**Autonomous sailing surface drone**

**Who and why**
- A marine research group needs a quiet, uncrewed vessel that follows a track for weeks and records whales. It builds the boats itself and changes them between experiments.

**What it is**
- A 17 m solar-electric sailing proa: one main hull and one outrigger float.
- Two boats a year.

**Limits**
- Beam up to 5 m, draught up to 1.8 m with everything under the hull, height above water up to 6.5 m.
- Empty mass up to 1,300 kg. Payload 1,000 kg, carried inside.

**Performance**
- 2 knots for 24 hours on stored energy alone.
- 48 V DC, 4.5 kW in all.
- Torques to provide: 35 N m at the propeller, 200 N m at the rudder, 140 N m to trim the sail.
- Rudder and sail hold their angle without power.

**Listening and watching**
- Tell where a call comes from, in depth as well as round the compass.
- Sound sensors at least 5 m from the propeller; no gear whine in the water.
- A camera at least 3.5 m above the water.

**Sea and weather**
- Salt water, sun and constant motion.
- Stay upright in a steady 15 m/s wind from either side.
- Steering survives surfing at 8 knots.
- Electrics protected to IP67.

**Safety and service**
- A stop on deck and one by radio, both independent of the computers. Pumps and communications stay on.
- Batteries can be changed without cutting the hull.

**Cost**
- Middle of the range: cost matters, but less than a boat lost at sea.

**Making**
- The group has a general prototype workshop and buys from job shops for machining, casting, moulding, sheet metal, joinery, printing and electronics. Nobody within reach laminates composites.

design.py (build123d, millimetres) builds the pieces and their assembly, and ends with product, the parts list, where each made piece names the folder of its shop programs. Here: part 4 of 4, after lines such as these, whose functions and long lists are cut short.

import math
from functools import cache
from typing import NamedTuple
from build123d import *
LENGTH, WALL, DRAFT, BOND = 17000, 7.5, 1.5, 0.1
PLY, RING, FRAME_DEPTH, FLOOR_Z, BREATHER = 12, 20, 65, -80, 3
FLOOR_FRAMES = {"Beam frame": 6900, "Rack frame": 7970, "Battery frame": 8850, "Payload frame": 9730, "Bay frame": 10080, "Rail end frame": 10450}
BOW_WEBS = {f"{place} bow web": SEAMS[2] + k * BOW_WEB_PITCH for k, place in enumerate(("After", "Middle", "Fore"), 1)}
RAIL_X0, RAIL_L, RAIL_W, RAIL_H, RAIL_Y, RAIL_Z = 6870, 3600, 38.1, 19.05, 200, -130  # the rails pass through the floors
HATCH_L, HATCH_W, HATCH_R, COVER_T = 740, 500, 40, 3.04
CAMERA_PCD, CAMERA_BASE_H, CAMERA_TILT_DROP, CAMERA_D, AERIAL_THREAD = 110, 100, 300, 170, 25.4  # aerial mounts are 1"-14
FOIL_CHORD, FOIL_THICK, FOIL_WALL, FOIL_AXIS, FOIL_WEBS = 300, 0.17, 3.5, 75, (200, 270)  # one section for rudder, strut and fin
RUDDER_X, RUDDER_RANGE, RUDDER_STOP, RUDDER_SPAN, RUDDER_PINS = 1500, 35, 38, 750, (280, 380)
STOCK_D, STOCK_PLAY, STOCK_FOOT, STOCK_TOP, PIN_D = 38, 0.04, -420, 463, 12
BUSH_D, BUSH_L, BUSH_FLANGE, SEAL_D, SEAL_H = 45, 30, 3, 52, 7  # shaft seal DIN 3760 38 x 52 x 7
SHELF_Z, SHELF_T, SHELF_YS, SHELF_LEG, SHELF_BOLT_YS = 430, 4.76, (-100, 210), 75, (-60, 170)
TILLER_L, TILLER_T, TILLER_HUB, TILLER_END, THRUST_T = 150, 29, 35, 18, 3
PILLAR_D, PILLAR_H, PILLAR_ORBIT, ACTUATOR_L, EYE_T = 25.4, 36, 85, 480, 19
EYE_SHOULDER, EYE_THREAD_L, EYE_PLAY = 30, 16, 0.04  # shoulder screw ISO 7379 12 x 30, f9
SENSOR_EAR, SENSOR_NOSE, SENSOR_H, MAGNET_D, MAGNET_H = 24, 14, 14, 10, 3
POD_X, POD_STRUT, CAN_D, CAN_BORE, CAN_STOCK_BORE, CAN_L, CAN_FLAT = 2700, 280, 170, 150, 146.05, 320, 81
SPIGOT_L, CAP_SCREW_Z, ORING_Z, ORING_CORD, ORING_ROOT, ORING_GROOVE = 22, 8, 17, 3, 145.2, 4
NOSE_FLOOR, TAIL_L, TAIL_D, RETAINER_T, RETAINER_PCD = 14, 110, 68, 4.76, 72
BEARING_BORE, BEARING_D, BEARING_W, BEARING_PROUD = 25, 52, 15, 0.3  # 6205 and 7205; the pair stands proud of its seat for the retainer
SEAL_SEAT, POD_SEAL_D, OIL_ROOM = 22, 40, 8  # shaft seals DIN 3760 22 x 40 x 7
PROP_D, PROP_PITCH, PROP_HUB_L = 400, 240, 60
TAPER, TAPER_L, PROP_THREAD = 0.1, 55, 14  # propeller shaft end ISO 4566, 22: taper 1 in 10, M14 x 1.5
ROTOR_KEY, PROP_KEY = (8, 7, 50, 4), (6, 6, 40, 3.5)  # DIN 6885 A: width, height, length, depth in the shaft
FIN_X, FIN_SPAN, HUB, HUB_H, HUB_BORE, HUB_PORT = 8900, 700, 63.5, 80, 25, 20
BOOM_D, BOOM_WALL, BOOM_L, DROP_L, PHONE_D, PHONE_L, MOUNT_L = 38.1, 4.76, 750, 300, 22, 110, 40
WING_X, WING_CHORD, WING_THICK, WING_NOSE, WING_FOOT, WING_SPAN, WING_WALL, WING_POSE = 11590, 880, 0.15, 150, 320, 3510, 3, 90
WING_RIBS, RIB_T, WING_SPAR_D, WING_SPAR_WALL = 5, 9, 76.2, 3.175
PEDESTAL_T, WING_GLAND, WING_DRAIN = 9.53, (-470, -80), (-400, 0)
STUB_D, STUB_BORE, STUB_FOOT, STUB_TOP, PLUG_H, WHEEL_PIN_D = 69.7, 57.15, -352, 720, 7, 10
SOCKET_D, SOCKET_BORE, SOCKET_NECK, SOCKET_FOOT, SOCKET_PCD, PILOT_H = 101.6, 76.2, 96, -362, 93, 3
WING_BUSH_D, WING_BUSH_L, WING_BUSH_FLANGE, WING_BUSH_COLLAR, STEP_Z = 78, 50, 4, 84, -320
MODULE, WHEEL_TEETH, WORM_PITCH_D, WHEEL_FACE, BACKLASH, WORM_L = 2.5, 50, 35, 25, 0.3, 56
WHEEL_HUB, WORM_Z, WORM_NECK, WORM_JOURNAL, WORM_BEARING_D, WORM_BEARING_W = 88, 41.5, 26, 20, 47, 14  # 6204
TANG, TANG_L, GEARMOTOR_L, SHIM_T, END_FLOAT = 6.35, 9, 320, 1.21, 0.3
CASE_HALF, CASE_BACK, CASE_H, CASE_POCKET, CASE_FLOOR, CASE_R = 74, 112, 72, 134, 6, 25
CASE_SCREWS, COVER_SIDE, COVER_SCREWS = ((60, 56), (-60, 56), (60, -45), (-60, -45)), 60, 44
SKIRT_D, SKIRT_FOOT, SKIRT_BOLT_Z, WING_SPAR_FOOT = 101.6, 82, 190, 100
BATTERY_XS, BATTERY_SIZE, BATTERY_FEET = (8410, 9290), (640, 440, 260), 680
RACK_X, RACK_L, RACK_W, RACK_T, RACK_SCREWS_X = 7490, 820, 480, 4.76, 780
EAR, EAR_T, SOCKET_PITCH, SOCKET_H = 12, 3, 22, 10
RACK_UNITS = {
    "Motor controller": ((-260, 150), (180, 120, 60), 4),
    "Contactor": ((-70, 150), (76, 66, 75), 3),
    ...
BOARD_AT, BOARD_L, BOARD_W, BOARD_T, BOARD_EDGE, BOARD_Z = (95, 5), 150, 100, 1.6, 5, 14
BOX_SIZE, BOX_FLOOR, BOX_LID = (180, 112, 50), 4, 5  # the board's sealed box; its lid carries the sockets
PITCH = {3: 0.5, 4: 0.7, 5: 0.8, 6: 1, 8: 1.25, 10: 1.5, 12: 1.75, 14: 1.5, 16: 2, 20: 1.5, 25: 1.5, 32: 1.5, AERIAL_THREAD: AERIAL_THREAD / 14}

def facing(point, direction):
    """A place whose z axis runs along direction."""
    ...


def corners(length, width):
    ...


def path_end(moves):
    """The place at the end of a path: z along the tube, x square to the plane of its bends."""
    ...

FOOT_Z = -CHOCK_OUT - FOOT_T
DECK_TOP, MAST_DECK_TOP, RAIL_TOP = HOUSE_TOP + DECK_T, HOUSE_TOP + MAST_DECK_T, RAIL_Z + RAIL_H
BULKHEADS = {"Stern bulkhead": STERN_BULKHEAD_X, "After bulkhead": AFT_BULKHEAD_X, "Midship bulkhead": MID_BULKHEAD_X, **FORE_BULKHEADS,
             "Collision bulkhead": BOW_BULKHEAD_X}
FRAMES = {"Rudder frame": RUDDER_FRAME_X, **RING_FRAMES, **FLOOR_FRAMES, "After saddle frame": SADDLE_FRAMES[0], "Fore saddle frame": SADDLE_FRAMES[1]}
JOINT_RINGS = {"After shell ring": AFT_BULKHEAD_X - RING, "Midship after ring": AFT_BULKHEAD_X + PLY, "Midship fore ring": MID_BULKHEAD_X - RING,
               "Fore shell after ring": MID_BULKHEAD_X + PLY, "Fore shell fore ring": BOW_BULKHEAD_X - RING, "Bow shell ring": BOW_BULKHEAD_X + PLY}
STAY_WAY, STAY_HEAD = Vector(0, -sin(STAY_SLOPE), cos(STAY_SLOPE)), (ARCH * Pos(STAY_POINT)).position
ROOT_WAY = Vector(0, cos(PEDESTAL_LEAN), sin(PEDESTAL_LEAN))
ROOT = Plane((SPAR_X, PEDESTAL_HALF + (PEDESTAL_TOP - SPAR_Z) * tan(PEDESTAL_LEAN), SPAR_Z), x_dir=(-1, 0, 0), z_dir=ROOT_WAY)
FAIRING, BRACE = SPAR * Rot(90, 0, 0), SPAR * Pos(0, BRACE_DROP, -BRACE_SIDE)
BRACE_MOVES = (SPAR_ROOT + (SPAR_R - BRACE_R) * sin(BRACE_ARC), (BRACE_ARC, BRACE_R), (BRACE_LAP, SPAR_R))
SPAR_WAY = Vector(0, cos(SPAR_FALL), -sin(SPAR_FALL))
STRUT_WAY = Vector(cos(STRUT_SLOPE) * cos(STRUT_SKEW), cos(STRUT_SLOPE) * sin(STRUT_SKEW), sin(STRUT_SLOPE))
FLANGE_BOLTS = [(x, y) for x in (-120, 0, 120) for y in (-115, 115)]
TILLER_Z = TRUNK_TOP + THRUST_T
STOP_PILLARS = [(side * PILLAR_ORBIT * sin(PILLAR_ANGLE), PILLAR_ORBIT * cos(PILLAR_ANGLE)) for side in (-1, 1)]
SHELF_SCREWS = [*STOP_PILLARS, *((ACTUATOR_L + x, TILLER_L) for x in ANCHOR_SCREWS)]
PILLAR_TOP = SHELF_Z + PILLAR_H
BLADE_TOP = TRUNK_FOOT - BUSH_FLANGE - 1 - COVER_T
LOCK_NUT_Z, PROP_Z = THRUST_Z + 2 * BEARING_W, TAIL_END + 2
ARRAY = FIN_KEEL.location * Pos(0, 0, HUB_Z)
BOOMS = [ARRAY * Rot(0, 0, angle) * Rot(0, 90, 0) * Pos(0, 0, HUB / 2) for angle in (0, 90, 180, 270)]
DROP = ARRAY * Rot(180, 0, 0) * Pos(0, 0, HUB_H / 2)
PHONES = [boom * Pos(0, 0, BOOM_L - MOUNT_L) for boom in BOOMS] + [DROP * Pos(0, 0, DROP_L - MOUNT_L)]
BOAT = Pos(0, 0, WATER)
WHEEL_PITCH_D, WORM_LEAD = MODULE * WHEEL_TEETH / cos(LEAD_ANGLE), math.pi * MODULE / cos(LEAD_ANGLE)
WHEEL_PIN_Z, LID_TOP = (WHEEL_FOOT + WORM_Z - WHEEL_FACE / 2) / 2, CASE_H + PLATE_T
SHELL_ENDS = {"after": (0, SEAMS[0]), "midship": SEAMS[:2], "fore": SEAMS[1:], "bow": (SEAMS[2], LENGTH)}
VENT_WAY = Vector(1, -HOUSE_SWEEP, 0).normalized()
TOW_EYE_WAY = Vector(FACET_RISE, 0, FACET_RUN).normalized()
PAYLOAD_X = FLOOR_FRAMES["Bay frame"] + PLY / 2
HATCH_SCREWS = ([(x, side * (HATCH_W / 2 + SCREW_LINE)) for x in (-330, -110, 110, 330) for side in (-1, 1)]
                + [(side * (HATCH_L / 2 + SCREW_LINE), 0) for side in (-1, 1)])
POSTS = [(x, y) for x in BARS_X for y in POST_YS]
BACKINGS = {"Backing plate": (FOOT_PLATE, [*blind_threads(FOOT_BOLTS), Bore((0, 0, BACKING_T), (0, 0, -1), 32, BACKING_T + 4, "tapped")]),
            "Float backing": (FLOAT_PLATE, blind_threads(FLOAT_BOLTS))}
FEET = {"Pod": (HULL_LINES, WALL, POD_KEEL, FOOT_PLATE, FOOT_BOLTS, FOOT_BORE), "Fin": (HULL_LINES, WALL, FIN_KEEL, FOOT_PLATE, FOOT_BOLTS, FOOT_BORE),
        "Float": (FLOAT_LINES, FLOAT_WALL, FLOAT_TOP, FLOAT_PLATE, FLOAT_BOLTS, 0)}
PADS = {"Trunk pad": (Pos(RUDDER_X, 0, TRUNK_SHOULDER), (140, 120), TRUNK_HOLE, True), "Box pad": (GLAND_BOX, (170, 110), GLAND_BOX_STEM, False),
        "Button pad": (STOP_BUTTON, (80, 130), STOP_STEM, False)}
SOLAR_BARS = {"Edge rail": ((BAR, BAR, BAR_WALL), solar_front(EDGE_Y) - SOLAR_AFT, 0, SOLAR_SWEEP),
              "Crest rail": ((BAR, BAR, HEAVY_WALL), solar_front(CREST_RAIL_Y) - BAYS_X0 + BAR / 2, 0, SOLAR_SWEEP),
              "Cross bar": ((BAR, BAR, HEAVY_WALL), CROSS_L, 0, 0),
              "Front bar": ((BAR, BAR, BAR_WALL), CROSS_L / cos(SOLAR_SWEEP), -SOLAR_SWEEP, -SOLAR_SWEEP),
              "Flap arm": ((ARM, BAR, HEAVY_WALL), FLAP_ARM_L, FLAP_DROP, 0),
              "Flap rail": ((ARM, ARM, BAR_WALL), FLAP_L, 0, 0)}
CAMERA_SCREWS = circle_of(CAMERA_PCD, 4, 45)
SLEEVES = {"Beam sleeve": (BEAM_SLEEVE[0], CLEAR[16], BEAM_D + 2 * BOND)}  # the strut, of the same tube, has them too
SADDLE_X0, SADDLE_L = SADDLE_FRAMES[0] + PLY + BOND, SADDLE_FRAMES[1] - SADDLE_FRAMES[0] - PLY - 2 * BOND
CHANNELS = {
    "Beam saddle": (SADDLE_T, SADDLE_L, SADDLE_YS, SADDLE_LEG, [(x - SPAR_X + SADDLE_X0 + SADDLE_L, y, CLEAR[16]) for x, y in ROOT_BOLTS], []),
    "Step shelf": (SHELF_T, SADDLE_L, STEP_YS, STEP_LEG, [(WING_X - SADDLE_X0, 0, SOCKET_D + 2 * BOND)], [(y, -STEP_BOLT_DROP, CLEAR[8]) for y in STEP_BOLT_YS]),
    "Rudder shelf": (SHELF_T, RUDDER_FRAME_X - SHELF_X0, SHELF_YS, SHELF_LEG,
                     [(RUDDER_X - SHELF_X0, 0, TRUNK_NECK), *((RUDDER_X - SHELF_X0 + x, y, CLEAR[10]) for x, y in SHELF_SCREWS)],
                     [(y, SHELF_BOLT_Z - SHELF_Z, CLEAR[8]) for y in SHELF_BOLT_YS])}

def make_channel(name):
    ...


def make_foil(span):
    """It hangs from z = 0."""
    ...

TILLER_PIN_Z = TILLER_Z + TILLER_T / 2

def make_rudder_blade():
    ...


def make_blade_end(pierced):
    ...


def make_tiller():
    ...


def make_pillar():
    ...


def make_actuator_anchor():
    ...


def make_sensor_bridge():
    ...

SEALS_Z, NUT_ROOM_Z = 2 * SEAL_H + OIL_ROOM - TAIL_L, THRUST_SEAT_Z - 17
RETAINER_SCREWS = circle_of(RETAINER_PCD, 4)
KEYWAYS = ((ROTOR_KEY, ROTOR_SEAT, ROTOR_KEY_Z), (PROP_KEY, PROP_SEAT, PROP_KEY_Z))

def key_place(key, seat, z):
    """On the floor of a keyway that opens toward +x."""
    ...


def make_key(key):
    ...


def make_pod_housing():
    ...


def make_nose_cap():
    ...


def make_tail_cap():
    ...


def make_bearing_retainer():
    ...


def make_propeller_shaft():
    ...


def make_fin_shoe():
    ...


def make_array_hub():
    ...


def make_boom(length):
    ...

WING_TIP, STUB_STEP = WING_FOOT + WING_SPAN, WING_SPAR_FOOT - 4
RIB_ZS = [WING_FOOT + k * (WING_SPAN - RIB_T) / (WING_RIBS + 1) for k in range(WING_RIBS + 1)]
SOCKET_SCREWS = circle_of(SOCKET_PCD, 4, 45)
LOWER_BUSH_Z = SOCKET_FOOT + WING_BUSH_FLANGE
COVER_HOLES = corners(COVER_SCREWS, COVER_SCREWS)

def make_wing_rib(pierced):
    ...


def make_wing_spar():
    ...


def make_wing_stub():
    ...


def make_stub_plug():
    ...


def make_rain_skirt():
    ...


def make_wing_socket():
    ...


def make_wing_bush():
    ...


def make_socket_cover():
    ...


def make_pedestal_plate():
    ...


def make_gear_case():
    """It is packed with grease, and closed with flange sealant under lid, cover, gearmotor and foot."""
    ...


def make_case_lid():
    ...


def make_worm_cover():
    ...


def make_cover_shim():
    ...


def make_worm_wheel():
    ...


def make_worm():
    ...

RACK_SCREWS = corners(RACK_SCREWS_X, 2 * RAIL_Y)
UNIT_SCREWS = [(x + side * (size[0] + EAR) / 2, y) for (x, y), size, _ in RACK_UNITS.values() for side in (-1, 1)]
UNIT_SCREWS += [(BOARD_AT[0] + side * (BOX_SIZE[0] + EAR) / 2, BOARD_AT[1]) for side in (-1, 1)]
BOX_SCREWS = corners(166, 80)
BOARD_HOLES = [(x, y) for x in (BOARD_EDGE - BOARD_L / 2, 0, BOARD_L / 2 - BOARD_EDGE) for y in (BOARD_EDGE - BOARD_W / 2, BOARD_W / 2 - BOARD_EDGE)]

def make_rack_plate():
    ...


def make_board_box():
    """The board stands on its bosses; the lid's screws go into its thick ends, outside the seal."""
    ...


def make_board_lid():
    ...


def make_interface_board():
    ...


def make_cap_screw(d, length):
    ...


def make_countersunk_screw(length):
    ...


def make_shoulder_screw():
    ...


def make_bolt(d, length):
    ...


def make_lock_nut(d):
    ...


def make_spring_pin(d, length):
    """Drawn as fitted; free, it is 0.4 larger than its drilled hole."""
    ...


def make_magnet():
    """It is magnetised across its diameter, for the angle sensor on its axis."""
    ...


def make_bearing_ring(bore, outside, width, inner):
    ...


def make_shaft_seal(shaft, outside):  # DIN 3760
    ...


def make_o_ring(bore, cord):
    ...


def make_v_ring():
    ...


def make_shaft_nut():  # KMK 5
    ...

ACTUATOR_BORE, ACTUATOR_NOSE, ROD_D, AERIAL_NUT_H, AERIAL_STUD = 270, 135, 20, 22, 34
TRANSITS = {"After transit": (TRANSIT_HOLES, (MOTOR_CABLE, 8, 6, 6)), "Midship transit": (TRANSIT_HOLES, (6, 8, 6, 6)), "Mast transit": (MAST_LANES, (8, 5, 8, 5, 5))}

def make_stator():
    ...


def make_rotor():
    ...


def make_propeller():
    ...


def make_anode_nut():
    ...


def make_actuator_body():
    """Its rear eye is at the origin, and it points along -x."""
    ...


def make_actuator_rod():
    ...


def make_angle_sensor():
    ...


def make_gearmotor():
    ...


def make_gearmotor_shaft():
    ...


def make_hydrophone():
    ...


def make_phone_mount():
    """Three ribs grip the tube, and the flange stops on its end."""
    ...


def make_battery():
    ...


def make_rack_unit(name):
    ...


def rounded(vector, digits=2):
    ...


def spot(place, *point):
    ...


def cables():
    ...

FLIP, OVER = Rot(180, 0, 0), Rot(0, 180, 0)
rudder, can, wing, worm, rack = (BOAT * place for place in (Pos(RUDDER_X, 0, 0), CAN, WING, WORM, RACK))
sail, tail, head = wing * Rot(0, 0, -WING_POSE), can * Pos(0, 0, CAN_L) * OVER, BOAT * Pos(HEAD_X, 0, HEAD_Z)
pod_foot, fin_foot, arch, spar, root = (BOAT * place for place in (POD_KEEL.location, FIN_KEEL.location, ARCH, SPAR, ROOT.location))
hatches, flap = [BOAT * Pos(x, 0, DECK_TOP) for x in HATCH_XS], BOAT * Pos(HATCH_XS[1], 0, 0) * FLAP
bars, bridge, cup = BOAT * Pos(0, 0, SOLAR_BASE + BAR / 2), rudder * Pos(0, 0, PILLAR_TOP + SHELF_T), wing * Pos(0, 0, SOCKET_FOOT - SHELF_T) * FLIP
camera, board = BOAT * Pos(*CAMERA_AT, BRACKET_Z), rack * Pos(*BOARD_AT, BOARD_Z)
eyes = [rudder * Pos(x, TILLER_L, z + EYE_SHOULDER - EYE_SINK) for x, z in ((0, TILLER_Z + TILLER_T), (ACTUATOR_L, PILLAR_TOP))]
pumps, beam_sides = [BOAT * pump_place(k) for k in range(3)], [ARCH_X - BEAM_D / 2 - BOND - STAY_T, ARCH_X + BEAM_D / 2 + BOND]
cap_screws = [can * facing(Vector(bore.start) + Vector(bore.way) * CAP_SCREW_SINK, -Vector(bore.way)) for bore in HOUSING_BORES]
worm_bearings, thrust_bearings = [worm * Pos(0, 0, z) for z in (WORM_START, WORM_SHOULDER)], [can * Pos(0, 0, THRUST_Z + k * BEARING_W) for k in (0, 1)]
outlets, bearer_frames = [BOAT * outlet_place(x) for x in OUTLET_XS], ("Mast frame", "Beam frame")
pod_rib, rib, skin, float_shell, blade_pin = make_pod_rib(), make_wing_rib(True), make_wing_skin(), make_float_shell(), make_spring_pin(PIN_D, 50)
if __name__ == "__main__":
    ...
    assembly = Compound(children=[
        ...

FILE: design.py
        rudder * Pos(0, 0, BLADE_TOP) * make_rudder_blade(),  # Rudder blade-1
        rudder * Pos(0, 0, BLADE_TOP) * make_blade_end(True),  # Blade top-1
        rudder * Pos(0, 0, BLADE_TOP - RUDDER_SPAN - COVER_T) * make_blade_end(False),  # Blade tip-1
        *[rudder * facing((0, -25, BLADE_TOP - z), (0, 1, 0)) * blade_pin for z in RUDDER_PINS],  # Blade pin
        rudder * Pos(0, 0, TILLER_Z) * make_tiller(),  # Tiller-1
        rudder * facing((-TILLER_HUB, 0, TILLER_PIN_Z), (1, 0, 0)) * make_spring_pin(PIN_D, 2 * TILLER_HUB),  # Tiller pin-1
        rudder * Pos(0, 0, STOCK_TOP - MAGNET_H) * make_magnet(),  # Rudder magnet-1
        *[rudder * Pos(x, y, SHELF_Z) * make_pillar() for x, y in STOP_PILLARS],  # Pillar
        rudder * Pos(ACTUATOR_L, TILLER_L, SHELF_Z) * make_actuator_anchor(),  # Actuator anchor-1
        *[rudder * Pos(x, y, SHELF_Z - SHELF_T) * FLIP * make_cap_screw(10, 20) for x, y in SHELF_SCREWS],  # Pillar screw, thread lock
        rudder * Pos(0, 0, PILLAR_TOP) * make_sensor_bridge(),  # Sensor bridge-1
        *[bridge * Pos(x, y) * make_cap_screw(10, 20) for x, y in STOP_PILLARS],  # Bridge screw, thread lock
        *[place * make_angle_sensor() for place in (bridge, cup)],  # Angle sensor
        *[place * Pos(side * SENSOR_EAR, 0, EAR_T) * make_cap_screw(4, 8) for place in (bridge, cup) for side in (-1, 1)],  # Sensor screw
        rudder * Pos(ACTUATOR_L, TILLER_L, PILLAR_TOP + EYE_T / 2) * make_actuator_body(),  # Actuator body-1
        rudder * Pos(0, TILLER_L, PILLAR_TOP + EYE_T / 2) * make_actuator_rod(),  # Actuator rod-1
        *[place * make_shoulder_screw() for place in eyes],  # Eye screw, thread lock
        pod_foot * Pos(FOIL_CHORD / 2 - FOIL_AXIS, 0, FOOT_Z) * make_foil(POD_STRUT),  # Pod strut-1
        can * make_pod_housing(),  # Pod housing-1
        can * make_nose_cap(),  # Nose cap-1
        tail * make_tail_cap(),  # Tail cap-1
        *[place * make_countersunk_screw(20) for place in cap_screws],  # Cap screw
        *[cap * Pos(0, 0, ORING_Z) * make_o_ring(145, ORING_CORD) for cap in (can, tail)],  # O-ring
        can * make_stator(),  # Motor stator-1
        can * make_rotor(),  # Motor rotor-1
        can * make_propeller_shaft(),  # Propeller shaft-1
        can * key_place(*KEYWAYS[0]) * make_key(ROTOR_KEY),  # Rotor key-1
        can * key_place(*KEYWAYS[1]) * make_key(PROP_KEY),  # Propeller key-1
        can * Pos(0, 0, SPIGOT_L - BEARING_W) * make_bearing_ring(BEARING_BORE, BEARING_D, BEARING_W, True),  # Nose bearing inner-1
        *[place * make_bearing_ring(BEARING_BORE, BEARING_D, BEARING_W, True) for place in thrust_bearings],  # Thrust bearing inner

        can * Pos(0, 0, SPIGOT_L - BEARING_W) * make_bearing_ring(BEARING_BORE, BEARING_D, BEARING_W, False),  # Nose bearing outer-1
        *[place * make_bearing_ring(BEARING_BORE, BEARING_D, BEARING_W, False) for place in thrust_bearings],  # Thrust bearing outer
        can * Pos(0, 0, LOCK_NUT_Z) * make_shaft_nut(),  # Shaft nut-1
        tail * Pos(0, 0, SPIGOT_L + BEARING_PROUD) * make_bearing_retainer(),  # Bearing retainer-1
        *[tail * Pos(x, y, SPIGOT_L + BEARING_PROUD + RETAINER_T) * make_cap_screw(5, 16) for x, y in RETAINER_SCREWS],  # Retainer screw, thread lock
        *[tail * Pos(0, 0, z) * make_shaft_seal(SEAL_SEAT, POD_SEAL_D) for z in (SEALS_Z - SEAL_H, -TAIL_L)],  # Pod seal
        can * Pos(0, 0, PROP_Z) * make_propeller(),  # Propeller-1
        can * Pos(0, 0, PROP_Z + PROP_HUB_L) * make_anode_nut(),  # Anode nut, thread lock-1
        fin_foot * Pos(FOIL_CHORD / 2 - FOIL_AXIS, 0, FOOT_Z) * make_foil(FIN_SPAN),  # Array fin-1
        BOAT * ARRAY * Pos(0, 0, HUB_H / 2) * make_fin_shoe(),  # Fin shoe-1
        BOAT * ARRAY * make_array_hub(),  # Array hub-1
        *[BOAT * place * make_boom(BOOM_L) for place in BOOMS],  # Boom
        BOAT * DROP * make_boom(DROP_L),  # Drop tube-1
        *[BOAT * place * make_phone_mount() for place in PHONES],  # Hydrophone mount
        *[BOAT * place * make_hydrophone() for place in PHONES],  # Hydrophone
        wing * Pos(SADDLE_X0 - WING_X, 0, STEP_Z) * make_channel("Step shelf"),  # Step shelf-1
        wing * Pos(0, 0, -PEDESTAL_T) * make_pedestal_plate(),  # Pedestal plate-1
        wing * make_wing_socket(),  # Wing socket-1
        *[wing * place * make_wing_bush() for place in (Pos(0, 0, LOWER_BUSH_Z), Pos(0, 0, PILOT_H) * FLIP)],  # Wing bush
        wing * Pos(0, 0, SOCKET_FOOT - SHELF_T) * make_socket_cover(),  # Socket cover-1
        *[cup * Pos(x, y) * make_cap_screw(4, 12) for x, y in SOCKET_SCREWS],  # Socket screw
        wing * make_gear_case(),  # Gear case-1
        wing * Pos(0, 0, CASE_H) * make_case_lid(),  # Case lid-1
        *[wing * Pos(x, y, LID_TOP) * make_cap_screw(8, 90) for x, y in CASE_SCREWS],  # Case screw, thread lock
        worm * make_worm(),  # Worm-1
        *[place * make_bearing_ring(WORM_JOURNAL, WORM_BEARING_D, WORM_BEARING_W, True) for place in worm_bearings],  # Worm bearing inner
        *[place * make_bearing_ring(WORM_JOURNAL, WORM_BEARING_D, WORM_BEARING_W, False) for place in worm_bearings],  # Worm bearing outer
        worm * Pos(0, 0, -CASE_HALF) * FLIP * make_cover_shim(),  # Cover shim-1
        worm * Pos(0, 0, -CASE_HALF - SHIM_T) * FLIP * make_worm_cover(),  # Worm cover-1
        *[worm * Pos(x, y, -CASE_HALF - SHIM_T - SHELF_T) * FLIP * make_cap_screw(5, 16) for x, y in COVER_HOLES],  # Cover screw
        worm * Pos(0, 0, CASE_HALF) * make_gearmotor(),  # Wing gearmotor-1
        worm * Pos(0, 0, CASE_HALF) * make_gearmotor_shaft(),  # Wing gearmotor shaft-1
        *[worm * Pos(x, y, CASE_HALF + 16) * make_cap_screw(5, 25) for x, y in COVER_HOLES],  # Gearmotor screw
        wing * make_wing_stub(),  # Wing stub-1
        wing * Pos(0, 0, STUB_FOOT) * make_stub_plug(),  # Stub plug-1
        wing * Pos(0, 0, STUB_FOOT - PLUG_H) * make_magnet(),  # Wing magnet-1
        wing * make_worm_wheel(),  # Worm wheel-1
        wing * facing((0, -45, WHEEL_PIN_Z), (0, 1, 0)) * make_spring_pin(WHEEL_PIN_D, 90),  # Wheel pin-1
        wing * Pos(0, 0, LID_TOP) * make_v_ring(),  # V-ring-1
        wing * make_rain_skirt(),  # Rain skirt-1
        wing * make_wing_spar(),  # Wing spar-1
        wing * facing((0, -SKIRT_D / 2, SKIRT_BOLT_Z), (0, -1, 0)) * make_bolt(12, 120),  # Wing bolt-1
        wing * facing((0, SKIRT_D / 2, SKIRT_BOLT_Z), (0, 1, 0)) * make_lock_nut(12),  # Wing nut-1
        *[sail * Pos(0, 0, z) * rib for z in RIB_ZS],  # Wing rib
        sail * Pos(0, 0, WING_TIP - RIB_T) * make_wing_rib(False),  # Tip rib-1
        *[sail * Pos(0, 0, WING_FOOT + WING_SPAN / 2) * Rot(angle, 0, 0) * skin for angle in (0, 180)],  # Wing skin
        *[BOAT * Pos(x, 0, RAIL_TOP) * make_battery() for x in BATTERY_XS],  # Battery
        *[BOAT * Pos(x0 + x, y, RAIL_TOP + 5) * make_cap_screw(8, 20) for x0 in BATTERY_XS for x, y in corners(BATTERY_FEET, 2 * RAIL_Y)],  # Battery screw, thread lock
        rack * Pos(0, 0, -RACK_T) * make_rack_plate(),  # Rack plate-1
        *[rack * Pos(x, y) * make_cap_screw(8, 20) for x, y in RACK_SCREWS],  # Rack screw, thread lock
        rack * Pos(RACK_UNITS["Motor controller"][0]) * make_rack_unit("Motor controller"),  # Motor controller-1
        rack * Pos(RACK_UNITS["Contactor"][0]) * make_rack_unit("Contactor"),  # Contactor-1
        rack * Pos(RACK_UNITS["Fuse box"][0]) * make_rack_unit("Fuse box"),  # Fuse box-1
        rack * Pos(RACK_UNITS["Solar controller"][0]) * make_rack_unit("Solar controller"),  # Solar controller-1
        rack * Pos(RACK_UNITS["Drive converter"][0]) * make_rack_unit("Drive converter"),  # Drive converter-1
        rack * Pos(RACK_UNITS["Electronics converter"][0]) * make_rack_unit("Electronics converter"),  # Electronics converter-1
        rack * Pos(RACK_UNITS["Autopilot"][0]) * make_rack_unit("Autopilot"),  # Autopilot-1
        rack * Pos(RACK_UNITS["Recorder"][0]) * make_rack_unit("Recorder"),  # Recorder-1
        rack * Pos(RACK_UNITS["Mission computer"][0]) * make_rack_unit("Mission computer"),  # Mission computer-1
        rack * Pos(RACK_UNITS["Radio"][0]) * make_rack_unit("Radio"),  # Radio-1
        *[rack * Pos(x, y, EAR_T) * make_cap_screw(4, 8) for x, y in UNIT_SCREWS],  # Unit screw
        rack * Pos(BOARD_AT) * make_board_box(),  # Board box-1
        board * make_interface_board(),  # Interface board-1
        *[board * Pos(x, y, BOARD_T) * make_cap_screw(3, 8) for x, y in BOARD_HOLES],  # Board screw
        rack * Pos(*BOARD_AT, BOX_SIZE[2]) * make_board_lid(),  # Board lid-1
        *[rack * Pos(*BOARD_AT, BOX_SIZE[2] + BOX_LID) * Pos(x, y) * make_cap_screw(4, 12) for x, y in BOX_SCREWS],  # Box screw
    ])

    def copies(name, count=1, first=1):
        return [f"{name}-{k}" for k in range(first, first + count)]

    def ones(*names):
        return [f"{name}-1" for name in names]

    def join(kind, first, *others):
        return [[first, other, kind] for other in others]

    def pairs(kind, firsts, seconds):
        return [[first, second, kind] for first, second in zip(firsts, seconds)]

    def put(names, way=None, travel=0, **words):
        step = {"put": [names] if isinstance(names, str) else names, **words}
        return {**step, "from": rounded(way, 5), "travel": travel} if way else step

    def group(name, steps, *way_in, **words):
        return [{"group": name, "steps": steps}, put("@" + name, *way_in, **words)]

    def axis(place, way=(0, 0, 1)):
        return (Location((0, 0, 0), place.orientation) * Pos(way)).position

    def made(material, finish, *names):
        return {name: {"folder": name.lower().replace(" ", "_"), "material": material, "finish": finish} for name in names}

    def standard(bought, *names):
        return {name: {"bought": bought, "finish": "stainless steel", "material": "stainless steel 316"} for name in names}

    def unit(name, bought, finish, material, grams, *threads):
        return {name: {"bought": bought, "finish": finish, "material": material, "grams": grams, **({"threads": list(threads)} if threads else {})}}

    def thread(male, d, start, end, x=0, y=0):
        return {"male": male, "d": d, "pitch": round(PITCH[d], 3), "from": [x, y, start], "to": [x, y, end]}

    def hinge(name, moves, place, on="hull", way=(0, 0, 1), **words):
        return {"name": name, "type": "hinge", "on": on, "moves": moves, "at": rounded(place.position, 3), "axis": rounded(axis(place, way), 6), **words}

    ALLOY, SHEET, STEEL = "aluminium 6061-T6", "aluminium 5052-H32", "stainless steel 316"
    WHITE, WHITE_PAINT, BLACK_PAINT, GREY_PAINT, ANODISED = "#f3f1e7 plastic", "#f3f3ef paint", "#1d1f23 paint", "#c9ccce paint", "aluminium"
    CAMERA_HEAD = "sealed camera head 12 V 25 W with a servo motor each for pan and tilt, and a slip ring"
    ACTUATOR = "self-locking linear actuator 24 V 3.3 A 2 kN, stroke 200, with adjustable limit switches"
    BOARD_BOX = "sealed box IP67, 180 x 112 x 55, with bosses for the board and nine sealed sockets in its lid"
    MOTOR, GEARMOTOR = "frameless permanent-magnet motor 48 V 4 kW with Hall sensors", "sealed DC motor with planetary gear, 24 V 70 W, 67 rpm, 7 N m"
    starboard, port = ({length: f"{side} {length} shell-1" for length in SHELL_ENDS} for side in ("Starboard", "Port"))
    inside = dict(sorted({**BULKHEADS, **BOW_WEBS, **FRAMES, **JOINT_RINGS}.items(), key=lambda item: item[1]))
    AFT, FORE, PORT, STARBOARD, ABOVE, BELOW = (-1, 0, 0), (1, 0, 0), (0, 1, 0), (0, -1, 0), (0, 0, 1), (0, 0, -1)
    astern, pod_up, fin_up, flap_up = axis(can), axis(pod_foot), axis(fin_foot), axis(flap)

    pieces = {
        **made("ASA", WHITE, *[name[:-2] for name in (*starboard.values(), *port.values())], "Side pod", *JOINT_RINGS, "Lower dome", "Upper dome", "Dome ring",
               "Beam tip", "After fairing", "Forward fairing", "Float shell", *PADS, *[f"{foot} {side} chock" for foot in FEET for side in ("outer", "inner")]),
        **made("ASA", "#dde5e7 plastic", "Wing skin"),
        **made("plywood", "plywood", *BULKHEADS, *BOW_WEBS, *FRAMES, "Pod rib", "Fairing rib", "Float bulkhead", "Float frame", "Wing rib", "Pump pad"),
        **made("plywood", WHITE_PAINT, "Tip rib"),
        **made(SHEET, WHITE_PAINT, "Main deck", "Hatch cover"),
        **made(ALLOY, WHITE_PAINT, "Mast deck", "Mast flange", "Mast", "Head plate", "After beam", "Beam lug", "Root flange", "Forward beam", "Beam brace",
               "Float plate", "Pedestal plate", "Deck bearer", "Hatch coaming"),
        **made(ALLOY, BLACK_PAINT, "Camera bracket", "Beam stay", "Cheek plate", "Float strut", *SOLAR_BARS, "Solar post", "Gear case", "Case lid", "Worm cover", "Rain skirt"),
        **made(SHEET, BLACK_PAINT, "Solar plate", "Flap plate"),
        **made(ALLOY, GREY_PAINT, "Foot plate", "Pod housing", "Nose cap", "Tail cap", "Blade top", "Blade tip", "Fin shoe", "Array hub", "Boom", "Drop tube",
               "Payload rail", "Wing spar"),
        **made("aluminium 6063-T6", GREY_PAINT, "Rudder blade", "Pod strut", "Array fin"),
        **made(ALLOY, ANODISED, *BACKINGS, *SLEEVES, "Dome floor", "Rudder trunk", "Tiller", "Pillar", "Sensor bridge", "Bearing retainer",
               "Wing socket", "Socket cover", "Stub plug", "Manhole coaming", "Tow plate", "Shelf strip", "Actuator anchor"),
        **made(SHEET, ANODISED, *CHANNELS, "Manhole cover", "Rack plate"),
        **made(STEEL, "stainless steel", "Rudder stock", "Propeller shaft", "Wing stub", "Cover shim"),
        **made("alloy steel 42CrMo4", "blackened steel", "Worm"),
        **made("phosphor bronze", "bronze", "Worm wheel"),
        **made("acetal (POM)", "white plastic", "Rudder bush", "Wing bush", "Thrust washer"),
        **made("foam", "black rubber", "Hatch gasket", "Manhole gasket"),  # soft, closed-cell EPDM sponge
        **made("FR4", "green", "Interface board"),
        # Thread lock would crack ASA; the screws whose names give no lock carry a nylon patch too
        **standard("TAPPING 4.8x16", "Pump screw"), **standard("ISO7380 M6x12", "Hatch screw", "Manhole screw"), **standard("ISO10642 M5x20", "Cap screw"),
        **standard("ISO4762 M3x8", "Board screw"), **standard("ISO4762 M4x8", "Sensor screw", "Unit screw"), **standard("ISO4762 M4x12", "Socket screw", "Box screw"),
        **standard("ISO4762 M5x12", "Antenna screw"), **standard("ISO4762 M5x16", "Retainer screw, thread lock", "Cover screw"),
        **standard("ISO4762 M5x25", "Gearmotor screw"), **standard("ISO4762 M6x20", "Camera screw"), **standard("ISO4762 M8x90", "Case screw, thread lock"),
        **standard("ISO4762 M8x20", "Battery screw, thread lock", "Rack screw, thread lock", "Dome screw", "Solar screw"),
        **standard("ISO4762 M10x20", "Pillar screw, thread lock", "Bridge screw, thread lock"), **standard("ISO4762 M10x25", "Mast screw, thread lock"),
        **standard("ISO4017 M8x25", "Shelf bolt, thread lock"), **standard("ISO4017 M12x50", "Foot bolt, nylon patch", "Float bolt, nylon patch"),
        **standard("ISO4017 M12x120", "Wing bolt"), **standard("ISO4017 M16x35", "Root bolt, nylon patch"), **standard("ISO4017 M16x150", "Lug bolt", "Cheek bolt"),
        **standard("ISO7040 M12", "Wing nut"), **standard("ISO7040 M16", "Lug nut", "Cheek nut"),
        **{name: {"bought": bought} for bought, names in (("BEARING 6205", ("Nose bearing inner", "Nose bearing outer")), ("MAGNET 10x3", ("Rudder magnet", "Wing magnet")),
                                                          ("BEARING 6204", ("Worm bearing inner", "Worm bearing outer")), ("ORING 145x3", ("O-ring",)),
                                                          ("ORING 40x4", ("Foot O-ring",))) for name in names},
        **unit("Blade pin", "coiled spring pin ISO 8748 12 x 50", "stainless steel", STEEL, 33),
        **unit("Tiller pin", "coiled spring pin ISO 8748 12 x 70", "stainless steel", STEEL, 47),
        **unit("Wheel pin", "coiled spring pin ISO 8748 10 x 90", "stainless steel", STEEL, 42),
        **unit("Thrust bearing inner", "angular contact ball bearing 7205 B, 25 x 52 x 15", "steel", "bearing steel 100Cr6", 45),
        **unit("Thrust bearing outer", "angular contact ball bearing 7205 B, 25 x 52 x 15", "steel", "bearing steel 100Cr6", 90),
        **unit("Shaft nut", "self-locking bearing nut KMK 5, M25 x 1.5", "steel", "steel C45", 35, thread(False, 25, 0, 9)),
        **unit("Rotor key", "parallel key DIN 6885 A 8 x 7 x 50", "stainless steel", STEEL, 21),
        **unit("Propeller key", "parallel key DIN 6885 A 6 x 6 x 40", "stainless steel", STEEL, 11),
        **unit("Eye screw, thread lock", "shoulder screw ISO 7379 12 x 30, M10", "stainless steel", STEEL, 53, thread(True, 10, -EYE_SHOULDER, -EYE_SHOULDER - EYE_THREAD_L)),
        **unit("Tow eye", "eye bolt DIN 580 M16", "stainless steel", STEEL, 280, thread(True, 16, 0, -27)),
        **unit("Aerial nut", 'lock nut 1"-14', "stainless steel", STEEL, 130, thread(False, AERIAL_THREAD, 0, AERIAL_NUT_H)),
        **unit("Rudder seal", "shaft seal DIN 3760 38 x 52 x 7, NBR", "black rubber", "rubber NBR", 10),
        **unit("Pod seal", "shaft seal DIN 3760 22 x 40 x 7, FKM", "black rubber", "rubber FKM", 10),
        **unit("V-ring", "V-ring seal V-70A, NBR", "black rubber", "rubber NBR", 14),
        **unit("Hydrophone mount", "ribbed rubber bush with flange 22 x 29 x 40, EPDM", "black rubber", "rubber EPDM", 20),
        **unit("Motor gland", "cable gland M32 x 1.5 for 18 to 25, IP68", "black plastic", "PA6", 40, thread(True, 32, 0, -9)),
        **unit("Array gland", "cable gland M32 x 1.5 with an insert for five cables, IP68", "black plastic", "PA6", 45, thread(True, 32, 0, -9)),
        **unit("Wing gland", "cable gland M20 x 1.5 for 6 to 12, IP68", "black plastic", "PA6", 15, thread(True, 20, 0, -9)),
        **{name: {"bought": f"watertight cable transit 75 for cables of {', '.join(map(str, sizes))}", "finish": "black plastic", "material": "PA6", "grams": 200}
           for name, (_, sizes) in TRANSITS.items()},
        **unit("Tank filler", "deck filler 38 with vented screw cap", "white plastic", "PA6", 45),
        **unit("Mast grommet", "cable bushing 32", "black plastic", "PA6", 12),
        **unit("Bilge outlet", "skin fitting for 19 mm hose with non-return flap", "white plastic", "PA6", 20),
        **unit("Bilge pump", "submersible bilge pump 24 V 1 A with level switch", "blue plastic", "ABS", 450),
        **unit("Vent", "self-closing deck vent 50", "black plastic", "ASA", 700),
        **unit("Gland box", "deck junction box IP68 with three glands", "black plastic", "PC", 900),
        **unit("Stop button", "emergency stop button 22 mm, IP68, two break contacts 24 V 2 A", "#3a1512 plastic", "PC", 220),
        **unit("Solar module", "marine solar module 100 W 18 V, 840 x 540, with junction box", "#2b3352 plastic", "PET", 1300),
        **unit("Front module", "marine solar module 80 W 14.5 V, triangular, with junction box", "#2b3352 plastic", "PET", 1250),
        **unit("Battery", "LiFePO4 battery pack 48 V 200 Ah with protection board, thermistors, fuse and isolator", "dark grey paint", SHEET, 78000),
        **unit("Motor stator", MOTOR, "copper", "electrical steel M270-35A", 6500), **unit("Motor rotor", MOTOR, "steel", "electrical steel M270-35A", 4500),
        **unit("Propeller", "three-bladed propeller 400 x 240, bore ISO 4566 22 with keyway", "bronze", "phosphor bronze", 3600),
        **unit("Anode nut, thread lock", "stainless propeller nut M14 x 1.5 with zinc anode", "zinc", "zinc", 450, thread(False, PROP_THREAD, 0, 28)),
        **unit("Actuator body", ACTUATOR, "dark grey paint", ALLOY, 2400), **unit("Actuator rod", ACTUATOR, "stainless steel", STEEL, 500),
        **unit("Wing gearmotor", GEARMOTOR, BLACK_PAINT, ALLOY, 2900), **unit("Wing gearmotor shaft", GEARMOTOR, "steel", STEEL, 30),
        **unit("Angle sensor", "contactless absolute angle sensor 5 V, IP67", "black plastic", "PBT-GF30", 35),
        **unit("Camera base", CAMERA_HEAD, BLACK_PAINT, ALLOY, 2200, *[thread(False, 6, 0, -14, x, y) for x, y in CAMERA_SCREWS]),
        **unit("Camera yoke", CAMERA_HEAD, BLACK_PAINT, ALLOY, 2300), **unit("Camera", CAMERA_HEAD, BLACK_PAINT, ALLOY, 3500),
        **unit("Wind sensor", 'ultrasonic wind sensor 12 V on a 1"-14 mount', "black plastic", "ASA", 400, thread(True, AERIAL_THREAD, 0, -AERIAL_STUD)),
        **unit("Whip aerial", 'VHF whip aerial 1 m on a 1"-14 mount', "white plastic", "PVC", 300, thread(True, AERIAL_THREAD, 0, -AERIAL_STUD)),
        **unit("Satellite antenna", "L-band satellite antenna", "white plastic", "ASA", 700), **unit("Position antenna", "GNSS antenna", "white plastic", "ASA", 150),
        **unit("Hydrophone", "potted hydrophone with preamplifier, 22 x 115", "black plastic", "PVC", 80),
        **unit("Motor controller", "sinusoidal motor controller 48 V 120 A with pre-charge, CAN", "aluminium", ALLOY, 1700),
        **unit("Contactor", "sealed DC contactor 150 A, coil 24 V 2 W", "black plastic", "PBT-GF30", 450),
        **unit("Fuse box", "DC distribution box 48 V with fuses 125 A, 40 A, 15 A and 10 A", "black plastic", "PC", 800),
        **unit("Solar controller", "three-string buck-boost MPPT solar charge controller 48 V 25 A", "blue paint", ALLOY, 1200),
        **unit("Drive converter", "isolated DC converter 48 V to 24 V 12 A", "aluminium", ALLOY, 600),
        **unit("Electronics converter", "isolated, filtered DC converter 48 V to 12 V 15 A", "aluminium", ALLOY, 600),
        **unit("Board box", BOARD_BOX, "dark grey plastic", "PC", 350, *[thread(False, 3, BOARD_Z, BOARD_Z - 8, x, y) for x, y in BOARD_HOLES],
               *[thread(False, 4, BOX_SIZE[2], BOX_SIZE[2] - 10, x, y) for x, y in BOX_SCREWS]),
        **unit("Board lid", BOARD_BOX, "dark grey plastic", "PC", 150),
        **unit("Autopilot", "marine autopilot 12 V with GNSS receiver, inertial unit and compass", "dark grey plastic", "PC", 300),
        **unit("Recorder", "five-channel acoustic recorder 12 V, 500 kHz", "dark grey paint", ALLOY, 1000),
        **unit("Mission computer", "sealed fanless computer 12 V 25 W with network switch", "dark grey paint", ALLOY, 1400),
        **unit("Radio", "VHF, AIS and satellite transceiver 12 V with remote stop relay 24 V 1 A", "dark grey paint", ALLOY, 800)}

    joins = [
        *[[name + "-1", side[length], "glue"] for name, x in inside.items() for side in (starboard, port)
          for length, (x0, x1) in SHELL_ENDS.items() if x0 < x < x1 - PLY],
        *[[ring + "-1", name + "-1", "glue"] for ring, start in JOINT_RINGS.items() for name, x in BULKHEADS.items() if start in (x - RING, x + PLY)],
        *pairs("glue", starboard.values(), port.values()),
        *[[side[aft], side[fore], "glue"] for side in (starboard, port) for aft, fore in zip(SHELL_ENDS, list(SHELL_ENDS)[1:])],
        *join("glue", "Side pod-1", starboard["midship"], *copies("Pod rib", 3)), *join("glue", starboard["midship"], *copies("Pod rib", 3)),
        *[[rail, name + "-1", "glue"] for rail in copies("Payload rail", 2) for name in FLOOR_FRAMES],
        # The aluminium decks want a thick elastic bond, as the shells grow more in the sun; it is drawn as a thin line of glue
        *[[name, side[length], "glue"] for side in (starboard, port) for length, names in (
            ("after", ones("Trunk pad", "Pod inner chock", "Pod outer chock")), ("bow", ones("Tow plate")),
            ("midship", ones("Mast deck", "Main deck", "Fin inner chock", "Fin outer chock", "Box pad")),
            ("fore", ones("Pedestal plate", "Button pad"))) for name in names],
        *pairs("glue", copies("Deck bearer", 2), ones(*bearer_frames)), *join("glue", "Main deck-1", *ones("Rack frame", "Battery frame", "Payload frame", "Bay frame")),
        *join("glue", "Main deck-1", *copies("Hatch coaming", 3)), *pairs("glue", copies("Manhole coaming", 2), ones("After bulkhead", "Midship bulkhead")),
        *pairs("glue", copies("Pump pad", 3), ones("After bulkhead", "After bulkhead", "Midship bulkhead")),
        *pairs("glue", copies("Shelf strip", 4), ones("Stern bulkhead", "Rudder frame", "After saddle frame", "Fore saddle frame")),
        *join("glue", "Pedestal plate-1", *ones("After saddle frame", "Fore saddle frame")),
        *pairs("glue", copies("Backing plate", 2), ones("Pod inner chock", "Fin inner chock")), *join("glue", "Backing plate-2", "Battery frame-1"),
        *pairs("glue", ones(*PADS), ones("Rudder trunk", "Gland box", "Stop button")), *join("glue", starboard["midship"], "Vent-1"),
        *pairs("glue", copies("Bilge outlet", 3), (port["after"], port["midship"], port["fore"])), *join("glue", "Mast-1", "Mast grommet-1"),
        *pairs("glue", ones(*TRANSITS), ones("After bulkhead", "Midship bulkhead", "Mast deck")), *join("glue", "Tank filler-1", *copies("Float shell", 2)),
        *[[name, frame, "glue"] for name in ones("Beam saddle", "Step shelf") for frame in ones("After saddle frame", "Fore saddle frame")],
        # All welds are TIG
        *[[rail, bar, "weld"] for rail in ones("Edge rail", "Crest rail") for bar in (*copies("Cross bar", 4), "Front bar-1")],
        *[[rail, arm, "weld"] for rail in ones("Crest rail", "Flap rail") for arm in copies("Flap arm", 4)], *join("weld", "Main deck-1", *copies("Solar post", len(POSTS))),
        *join("glue", "Flap plate-1", "Flap rail-1", *copies("Flap arm", 4), *copies("Solar module", 3, 7)),
        *join("glue", "Solar plate-1", *ones("Edge rail", "Crest rail", "Front bar", "Front module"), *copies("Cross bar", 4), *copies("Solar module", 6)),
        *join("weld", "Mast-1", *ones("Mast flange", "Head plate", "Camera bracket")),
        *join("glue", "Lower dome-1", *ones("Upper dome", "Dome ring", "Dome floor")), *join("glue", "Upper dome-1", "Dome ring-1"),  # the top lies in sealant
        *join("weld", "Mast deck-1", *copies("Beam lug", 2), *copies("Beam stay", 2), *copies("Deck bearer", 2)),
        *join("weld", "Mast deck-1", "Main deck-1"),  # one tight seam across the house, welded before the decks go onto the shells
        *join("glue", "After beam-1", *copies("Beam sleeve", 3)), *join("glue", "Float strut-1", *copies("Beam sleeve", 2, 4)),
        *pairs("weld", copies("Float plate", 2), ones("Float strut", "After beam")), *pairs("glue", copies("Beam tip", 3), ones("After beam", "Forward beam", "Beam brace")),
        *join("weld", "Forward beam-1", *ones("Root flange", "Beam brace"), *copies("Cheek plate", 2)), *join("weld", "Root flange-1", "Beam brace-1"),
        *pairs("glue", copies("Fairing rib", 2), ones("After fairing", "Forward fairing")), *join("glue", "Forward beam-1", *copies("Fairing rib", 2)),
        *join("glue", "After fairing-1", *ones("Forward fairing", "Root flange")),
        *[[shell, name, "glue"] for shell in copies("Float shell", 2) for kind in ("bulkhead", "frame", "inner chock", "outer chock") for name in copies(f"Float {kind}", 2)],
        *join("glue", *copies("Float shell", 2)), *pairs("glue", copies("Float backing", 2), copies("Float inner chock", 2)),
        *pairs("glue", copies("Float backing", 2), copies("Float frame", 2)),
        *join("glue", "Rudder trunk-1", "Rudder shelf-1"), *join("press", "Rudder trunk-1", *copies("Rudder bush", 2), "Rudder seal-1"),
        *join("weld", "Rudder blade-1", *ones("Blade top", "Blade tip")), *join("press", "Rudder stock-1", *copies("Blade pin", 2), "Tiller pin-1"),
        *join("press", "Rudder blade-1", *copies("Blade pin", 2)), *join("press", "Tiller-1", "Tiller pin-1"), *join("press", "Worm wheel-1", "Wheel pin-1"),
        *join("glue", "Rudder stock-1", *ones("Rudder magnet", "Rudder blade")),
        *join("weld", "Pod strut-1", *ones("Foot plate", "Pod housing")), *join("press", "Pod housing-1", "Motor stator-1"), *join("press", "Tail cap-1", *copies("Pod seal", 2)),
        *join("press", "Propeller shaft-1", *ones("Motor rotor", "Nose bearing inner"), *copies("Thrust bearing inner", 2)),
        *join("weld", "Array fin-1", "Foot plate-2", "Fin shoe-1"), *join("weld", "Array hub-1", *ones("Fin shoe", "Drop tube"), *copies("Boom", 4)),
        *pairs("press", copies("Hydrophone mount", 5), (*copies("Boom", 4), "Drop tube-1")), *pairs("press", copies("Hydrophone", 5), copies("Hydrophone mount", 5)),
        *join("glue", "Wing socket-1", *ones("Pedestal plate", "Step shelf")), *join("press", "Wing socket-1", *copies("Wing bush", 2)),
        *join("press", "Worm-1", *copies("Worm bearing inner", 2)), *join("press", "Wing stub-1", *ones("Wheel pin", "V-ring")),
        *join("glue", "Stub plug-1", *ones("Wing stub", "Wing magnet")), *join("glue", "Wing spar-1", *copies("Wing rib", len(RIB_ZS)), "Tip rib-1"),
        *[[side, name, "glue"] for side in copies("Wing skin", 2) for name in (*copies("Wing rib", len(RIB_ZS)), "Tip rib-1")], *join("glue", *copies("Wing skin", 2))]

    hull_order = [
        put(starboard["midship"]), put(starboard["after"], AFT, 50), put(starboard["fore"], FORE, 50),
        *[put(name + "-1", PORT, 900) for name in inside if name not in (*FLOOR_FRAMES, *BOW_WEBS)],
        *group("floors", [put("Rack frame-1"), put(copies("Payload rail", 2), FORE, 1200), put("Beam frame-1", AFT, 100),
                          *[put(name + "-1", FORE, RAIL_X0 + RAIL_L + 40 - x) for name, x in FLOOR_FRAMES.items() if x > FLOOR_FRAMES["Rack frame"]],
                          put("Backing plate-2", -fin_up, 60), put("Fin inner chock-1", -fin_up, 30)], PORT, 900),
        put(ones("After transit", "Midship transit"), FORE, 60),
        *[put(names, axis(place), travel) for k, place in enumerate(pumps)
          for names, travel in ((f"Pump pad-{k + 1}", 60), (f"Bilge pump-{k + 1}", 60), (copies("Pump screw", 2, 2 * k + 1), 150))],
        *[put(names, way, 60) for k, way in enumerate((FORE, AFT))
          for names in (*(f"Manhole {part}-{k + 1}" for part in ("coaming", "gasket", "cover")), copies("Manhole screw", 8, 8 * k + 1))],
        *[put(name, pod_up, 60) for name in ones("Pod inner chock", "Backing plate", "Motor gland")], put("Array gland-1", fin_up, 60),
        put(copies("Battery", 2), PORT, 800), put(copies("Battery screw, thread lock", 8), ABOVE, 30),
        *group("rack", [put("Rack plate-1"), put(ones(*RACK_UNITS, "Board box"), ABOVE, 50), put(copies("Unit screw", len(UNIT_SCREWS)), ABOVE, 20),
                        put("Interface board-1", ABOVE, 80), put(copies("Board screw", 6), ABOVE, 60),
                        put("Board lid-1", ABOVE, 20), put(copies("Box screw", 4), ABOVE, 20)], path=[[0, 0, 20], [0, 800, 0]]),
        put(copies("Rack screw, thread lock", 4), ABOVE, 30), put("Step shelf-1", PORT, 500), put("Shelf strip-3", AFT, 20), put("Shelf strip-4", FORE, 20),
        put(copies("Shelf bolt, thread lock", 2, 5), FORE, 40), put(copies("Shelf bolt, thread lock", 2, 7), AFT, 40), put("Beam saddle-1", PORT, 400)]
    rudder_order = [
        *group("trunk", [put("Rudder trunk-1"), put("Trunk pad-1", BELOW, 70), put("Rudder bush-1", BELOW, 40), put("Rudder bush-2", ABOVE, 50), put("Rudder seal-1", ABOVE, 20),
                         put("Rudder shelf-1", ABOVE, 20), put([*copies("Pillar", 2), "Actuator anchor-1"], ABOVE, 20),
                         put(copies("Pillar screw, thread lock", len(SHELF_SCREWS)), BELOW, 30)], PORT, 500),
        put("Shelf strip-1", AFT, 20), put("Shelf strip-2", FORE, 20), put(copies("Shelf bolt, thread lock", 2), FORE, 40), put(copies("Shelf bolt, thread lock", 2, 3), AFT, 40),
        *group("rudder", [put("Rudder blade-1"), put("Blade top-1", ABOVE, 20), put("Blade tip-1", BELOW, 20), put("Rudder stock-1", ABOVE, 450),
                          put(copies("Blade pin", 2), PORT, 60), put("Rudder magnet-1", ABOVE, 10)], BELOW, 500),
        put("Thrust washer-1", ABOVE, 50), put("Tiller-1", ABOVE, 50), put("Tiller pin-1", AFT, 200), put("Sensor bridge-1", ABOVE, 30), put(copies("Bridge screw, thread lock", 2), ABOVE, 30),
        put("Angle sensor-1", ABOVE, 30), put(copies("Sensor screw", 2), ABOVE, 20), put(ones("Actuator body", "Actuator rod"), ABOVE, 50), put(copies("Eye screw, thread lock", 2), ABOVE, 55)]
    closing_order = [
        *[put(port[length], PORT, 500) for length in ("after", "midship", "fore")],
        *group("bow", [put(starboard["bow"]), put("Tow plate-1", -TOW_EYE_WAY, 20), put(ones(*BOW_WEBS), PORT, 250), put(port["bow"], PORT, 250),
                       put("Tow eye-1", TOW_EYE_WAY, 40)], FORE, 60),
        *[put(f"Bilge outlet-{k + 1}", axis(place), 60) for k, place in enumerate(outlets)],
        put(copies("Pod rib", 3), STARBOARD, 50), put("Side pod-1", STARBOARD, 650), put("Vent-1", VENT_WAY, 30),
        put(ones("Box pad", "Button pad"), ABOVE, 20), put(ones("Gland box", "Stop button"), ABOVE, 50),
        *group("decks", [put("Mast deck-1"), put("Main deck-1", FORE, 20), put([*copies("Beam lug", 2), *copies("Beam stay", 2)], ABOVE, 20),
                         put(copies("Deck bearer", 2), BELOW, 20), put(copies("Solar post", len(POSTS)), ABOVE, 20)], ABOVE, 170),
        put("Mast transit-1", ABOVE, 40),
        *[put(copies(f"Hatch {part}", 3), ABOVE, 20) for part in ("coaming", "gasket", "cover")], put(copies("Hatch screw", 3 * len(HATCH_SCREWS)), ABOVE, 20)]
    pod_order = [
        put("Pod outer chock-1", -pod_up, 40),
        *group("motor pod", [
            put("Pod housing-1"), put("Pod strut-1", pod_up, 30), put("Foot plate-1", pod_up, 30), put("Foot O-ring-1", pod_up, 10), put("Motor stator-1", -astern, 200),
            *group("motor shaft", [
                put("Propeller shaft-1"), *[put([f"Thrust bearing inner-{k}", f"Thrust bearing outer-{k}"], astern, 230) for k in (1, 2)], put("Shaft nut-1", astern, 200),
                put("Tail cap-1", astern, 230), put("Bearing retainer-1", -astern, 310), put(copies("Retainer screw, thread lock", 4), -astern, 25), put("Pod seal-1", astern, 120),
                put("Pod seal-2", astern, 100), put("O-ring-2", -astern, 20), put("Rotor key-1", pod_up, 20), put("Motor rotor-1", -astern, 130),
                put(ones("Nose bearing inner", "Nose bearing outer"), -astern, 25)], astern, 330),
            *group("nose cap", [put("Nose cap-1"), put("O-ring-1", astern, 20)], -astern, 40),
            *[put(f"Cap screw-{k + 1}", axis(place), 25) for k, place in enumerate(cap_screws)],
            put("Propeller key-1", pod_up, 20), put("Propeller-1", astern, 90), put("Anode nut, thread lock-1", astern, 30)], -pod_up, 100),
        put(copies("Foot bolt, nylon patch", 4), -pod_up, 60), put("Fin outer chock-1", -fin_up, 40),
        *group("array", [
            put("Array hub-1"), *[put(name, axis(place), 20) for name, place in zip((*copies("Boom", 4), "Drop tube-1"), PHONES)],
            *[put(name, fin_up, 20) for name in ("Fin shoe-1", "Array fin-1", "Foot plate-2", "Foot O-ring-2")],
            *[step for k, place in enumerate(PHONES, 1)
              for step in group(f"hydrophone {k}", [put(f"Hydrophone-{k}"), put(f"Hydrophone mount-{k}", axis(place), PHONE_L + 10)], axis(place), 60)]], -fin_up, 100),
        put(copies("Foot bolt, nylon patch", 4, 5), -fin_up, 60)]
    beam_order = [
        *group("after beam", [put("After beam-1"), put("Float plate-2", BELOW, 20), put("Beam tip-1", axis(arch, (-1, 0, 0)), 40),
                              put(copies("Beam sleeve", 3), AFT, 110)], STAY_WAY, 200),
        put(copies("Lug bolt", 3), AFT, 160), put(copies("Lug nut", 3), FORE, 35),
        *group("forward beam", [
            put("Root flange-1"), put("Forward beam-1", ROOT_WAY, 20), put("Cheek plate-1", SPAR_WAY, 540), put("Cheek plate-2", SPAR_WAY, 440), put("Beam brace-1", FORE, 100),
            put("Beam tip-2", SPAR_WAY, 40), put("Beam tip-3", axis(BRACE * path_end(BRACE_MOVES)), 40), put("Fairing rib-1", AFT, 60), put("Fairing rib-2", FORE, 60),
            put("After fairing-1", AFT, 120), put("Forward fairing-1", path=[rounded(axis(FAIRING, step)) for step in ((0, -15, 0), (0, -200, 160))])], ROOT_WAY, 50),
        put(copies("Root bolt, nylon patch", 4), path=[rounded(-ROOT_WAY * 45), rounded(ROOT.y_dir * 700)]),
        *group("float strut", [put("Float strut-1"), put("Float plate-1", BELOW, 20), put(copies("Beam sleeve", 2, 4), SPAR_WAY, 110)], -STRUT_WAY, 350),
        put(copies("Cheek bolt", 2), SPAR_WAY, 160), put(copies("Cheek nut", 2), -SPAR_WAY, 35),
        *group("float", [
            put("Float shell-2"), put(copies("Float bulkhead", 2), PORT, 200),
            *[step for k in (1, 2) for step in group(f"float foot {k}", [put(f"Float frame-{k}"), put(f"Float backing-{k}", ABOVE, 60), put(f"Float inner chock-{k}", ABOVE, 30)],
                                                     PORT, 200)],
            put("Float shell-1", PORT, 200), put([*copies("Float outer chock", 2), "Tank filler-1"], ABOVE, 30)], BELOW, 50),
        put(copies("Float bolt, nylon patch", 8), ABOVE, 60)]

    top_order = [
        *group("solar deck", [put("Edge rail-1"), put([*copies("Cross bar", 4), "Front bar-1"], PORT, 20), put("Crest rail-1", PORT, 20), put(copies("Flap arm", 4), PORT, 20),
                              put("Flap rail-1", axis(flap, PORT), 20), put("Solar plate-1", ABOVE, 20), put("Flap plate-1", flap_up, 20), put([*copies("Solar module", 6), "Front module-1"], ABOVE, 20),
                              put(copies("Solar module", 3, 7), flap_up, 20)], ABOVE, 45),
        put(copies("Solar screw", len(POSTS)), ABOVE, 30),
        *group("mast", [
            put("Mast-1"), put("Mast flange-1", BELOW, 20), put("Head plate-1", ABOVE, 20), put("Camera bracket-1", STARBOARD, 100), put("Mast grommet-1", STARBOARD, 20),
            put(ones("Wind sensor", "Whip aerial"), ABOVE, 40), put(copies("Aerial nut", 2), BELOW, 30),
            put(ones("Camera base", "Camera yoke", "Camera"), BELOW, 30), put(copies("Camera screw", 4), ABOVE, 30),
            *group("dome", [put("Lower dome-1"), put("Dome floor-1", ABOVE, 350), put(ones("Satellite antenna", "Position antenna"), ABOVE, 350),
                            put(copies("Antenna screw", 4), ABOVE, 20), put("Dome ring-1", ABOVE, 20), put("Upper dome-1", ABOVE, 20)], ABOVE, 30),
            put(copies("Dome screw", 4), BELOW, 30)], path=[[0, 0, 10], [-300, 0, 0]]),
        put(copies("Mast screw, thread lock", len(FLANGE_BOLTS)), ABOVE, 35)]
    wing_order = [
        *group("wing socket", [put("Wing socket-1"), put("Wing bush-1", BELOW, 60), put("Wing bush-2", ABOVE, 60), put("Pedestal plate-1", ABOVE, 30), put("Socket cover-1", BELOW, 20),
                               put(copies("Socket screw", 4), BELOW, 20), put("Angle sensor-2", BELOW, 20), put(copies("Sensor screw", 2, 3), BELOW, 20),
                               put("Wing gland-1", ABOVE, 20)], ABOVE, 400),
        put("Gear case-1", ABOVE, 30),
        *group("wing stub", [put("Wing stub-1"), put("Worm wheel-1", BELOW, 430), put("Wheel pin-1", PORT, 100), put("Stub plug-1", BELOW, 30), put("Wing magnet-1", BELOW, 10)], ABOVE, 440),
        put("Worm-1", FORE, 160, lead=round(WORM_LEAD, 4), at=rounded(worm.position, 3)),
        *[put([f"Worm bearing inner-{k}", f"Worm bearing outer-{k}"], way, 30) for k, way in ((1, FORE), (2, AFT))],
        put("Cover shim-1", FORE, 20), put("Worm cover-1", FORE, 20), put(copies("Cover screw", 4), FORE, 25),
        put(ones("Wing gearmotor", "Wing gearmotor shaft"), AFT, 30), put(copies("Gearmotor screw", 4), AFT, 30),
        put("Case lid-1", ABOVE, 660), put(copies("Case screw, thread lock", 4), ABOVE, 100), put("V-ring-1", ABOVE, 660),
        *group("wing", [put("Wing spar-1"), *[put(f"Wing rib-{k + 1}", ABOVE, round(WING_TIP - z)) for k, z in enumerate(RIB_ZS)], put("Tip rib-1", ABOVE, 20),
                        put("Wing skin-1", FORE, 80), put("Wing skin-2", AFT, 80), put("Rain skirt-1", BELOW, 240)], ABOVE, 660),
        put("Wing bolt-1", STARBOARD, 130), put("Wing nut-1", PORT, 30)]

    product = {
        "name": "Autonomous sailing surface drone",
        "yearly": 2,
        "balances": True,
        "stands": False,  # the sea carries it, and ashore a cradle
        "pieces": pieces,
        "bodies": {
            "hull": [starboard["midship"]],
            "rudder": [*ones("Rudder stock", "Rudder blade", "Blade top", "Blade tip", "Tiller", "Tiller pin", "Rudder magnet", "Eye screw, thread lock"), *copies("Blade pin", 2)],
            "actuator": ones("Actuator body"),
            "actuator rod": ones("Actuator rod"),
            "propeller": [*ones("Propeller shaft", "Motor rotor", "Rotor key", "Propeller key", "Nose bearing inner", "Shaft nut", "Propeller", "Anode nut, thread lock"),
                          *copies("Thrust bearing inner", 2)],
            "wing": [*ones("Wing stub", "Stub plug", "Wing magnet", "Worm wheel", "Wheel pin", "V-ring", "Rain skirt", "Wing spar", "Wing bolt", "Wing nut", "Tip rib"),
                     *copies("Wing rib", len(RIB_ZS)), *copies("Wing skin", 2)],
            "worm": [*ones("Worm", "Wing gearmotor shaft"), *copies("Worm bearing inner", 2)],
            "camera yoke": ones("Camera yoke"),
            "camera": ones("Camera")},
        "joins": joins,
        "joints": [
            hinge("propeller", "propeller", can),
            hinge("rudder", "rudder", rudder, range=[-RUDDER_RANGE, RUDDER_RANGE]),
            hinge("actuator swing", "actuator", eyes[1], range=[-1, 5]),
            {**hinge("actuator stroke", "actuator rod", eyes[0], "actuator", AFT, range=[-86, 87]), "type": "slide"},  # as its limit switches are set
            hinge("wing", "wing", wing),
            hinge("worm", "worm", worm),
            hinge("camera pan", "camera yoke", camera),
            hinge("camera tilt", "camera", camera * Pos(0, 0, -CAMERA_TILT_DROP), "camera yoke", PORT, range=[-90, 90])],
        "loops": [{"between": ["actuator rod", "rudder"], "at": rounded(eyes[0].position, 3), "axis": [0, 0, 1]}],
        "couples": [{"follows": "worm", "drive": "wing", "ratio": WHEEL_TEETH, "between": ones("Worm", "Worm wheel")}],
        "drives": [
            {"joint": "propeller", "by": ones("Motor stator", "Motor rotor"), "rated": 35, "peak": 50, "speed": 6600},
            {"joint": "rudder", "by": ones("Actuator body", "Actuator rod"), "rated": 200, "peak": 245, "speed": 6},
            {"joint": "wing", "by": ones("Wing gearmotor", "Wing gearmotor shaft"), "rated": 140, "peak": 211, "speed": 8},
            {"joint": "camera pan", "by": ones("Camera base", "Camera yoke"), "rated": 6, "peak": 10, "speed": 45},
            {"joint": "camera tilt", "by": ones("Camera yoke", "Camera"), "rated": 6, "peak": 10, "speed": 45}],
        "tools": [{"on": "Payload rail-1", "at": rounded(spot(BOAT, PAYLOAD_X, -RAIL_Y, RAIL_TOP)), "payload_kg": 1000}],  # both rails share it
        # Rails: 48 V, 125 A, from two packs through the fuse box; the solar controller charges them from three strings (1 kW) through the gland box.
        #   The contactor feeds the motor controller, whose cable (3 x 25 mm2 and the Hall lines) reaches the pod's stator: 4 kW, 120 A at peak.
        # 24 V, 12 A, from the drive converter to the interface board. Its bridges drive the rudder actuator (3.3 A) and the wing gearmotor (4.2 A
        #   at peak), a transistor the contactor's coil, and a fuse feeds the three bilge pumps (1 A each, on their own level switches).
        #   One contact of the stop button opens the coil, the other cuts the bridges' rail; the pumps and links stay on.
        #   The coil's lead runs on through the radio's remote stop relay, which opens it whatever the computers do.
        #   The actuator's screw and the worm hold without brakes. The board gives 5 V to both angle sensors.
        # 12 V, 15 A, from the electronics converter to autopilot (board, motor controller, position antenna), recorder (five hydrophones),
        #   mission computer (camera head, wind sensor) and radio (whip, satellite antenna). Power runs to port, hydrophone cables to starboard.
        "cables": cables(),
        "order": [*hull_order, *rudder_order, *closing_order, *pod_order, *beam_order, *top_order, *wing_order],
        "show": [
            {"move": {"wing": -70, "propeller": 720, "camera pan": 90, "camera tilt": 30}, "seconds": 2},
            {"move": {"wing": -120, "propeller": 1440, "rudder": RUDDER_RANGE, "camera pan": 200, "camera tilt": -20}, "seconds": 1.5},
            {"move": {"wing": 70, "propeller": 2520, "rudder": -RUDDER_RANGE, "camera pan": -60, "camera tilt": 70}, "seconds": 2.5},
            {"move": {"wing": 0, "propeller": 2880, "rudder": 0, "camera pan": 0, "camera tilt": 0}, "seconds": 1}],
        "spec": {
            "size": [LENGTH, None, None],
            "grams": 1050000,
            "volts": 48, "watts": 4500, "ip": 67,
            "loads": [{"joint": "rudder", "newton_metres": 200}, {"joint": "wing", "newton_metres": 140}, {"joint": "propeller", "newton_metres": 35},
                      *[{"on": rail, "newtons": 4900, "way": [0, 0, -1], "at": rounded(spot(BOAT, PAYLOAD_X, side * RAIL_Y, RAIL_TOP))}
                        for rail, side in zip(copies("Payload rail", 2), (-1, 1))]]}}
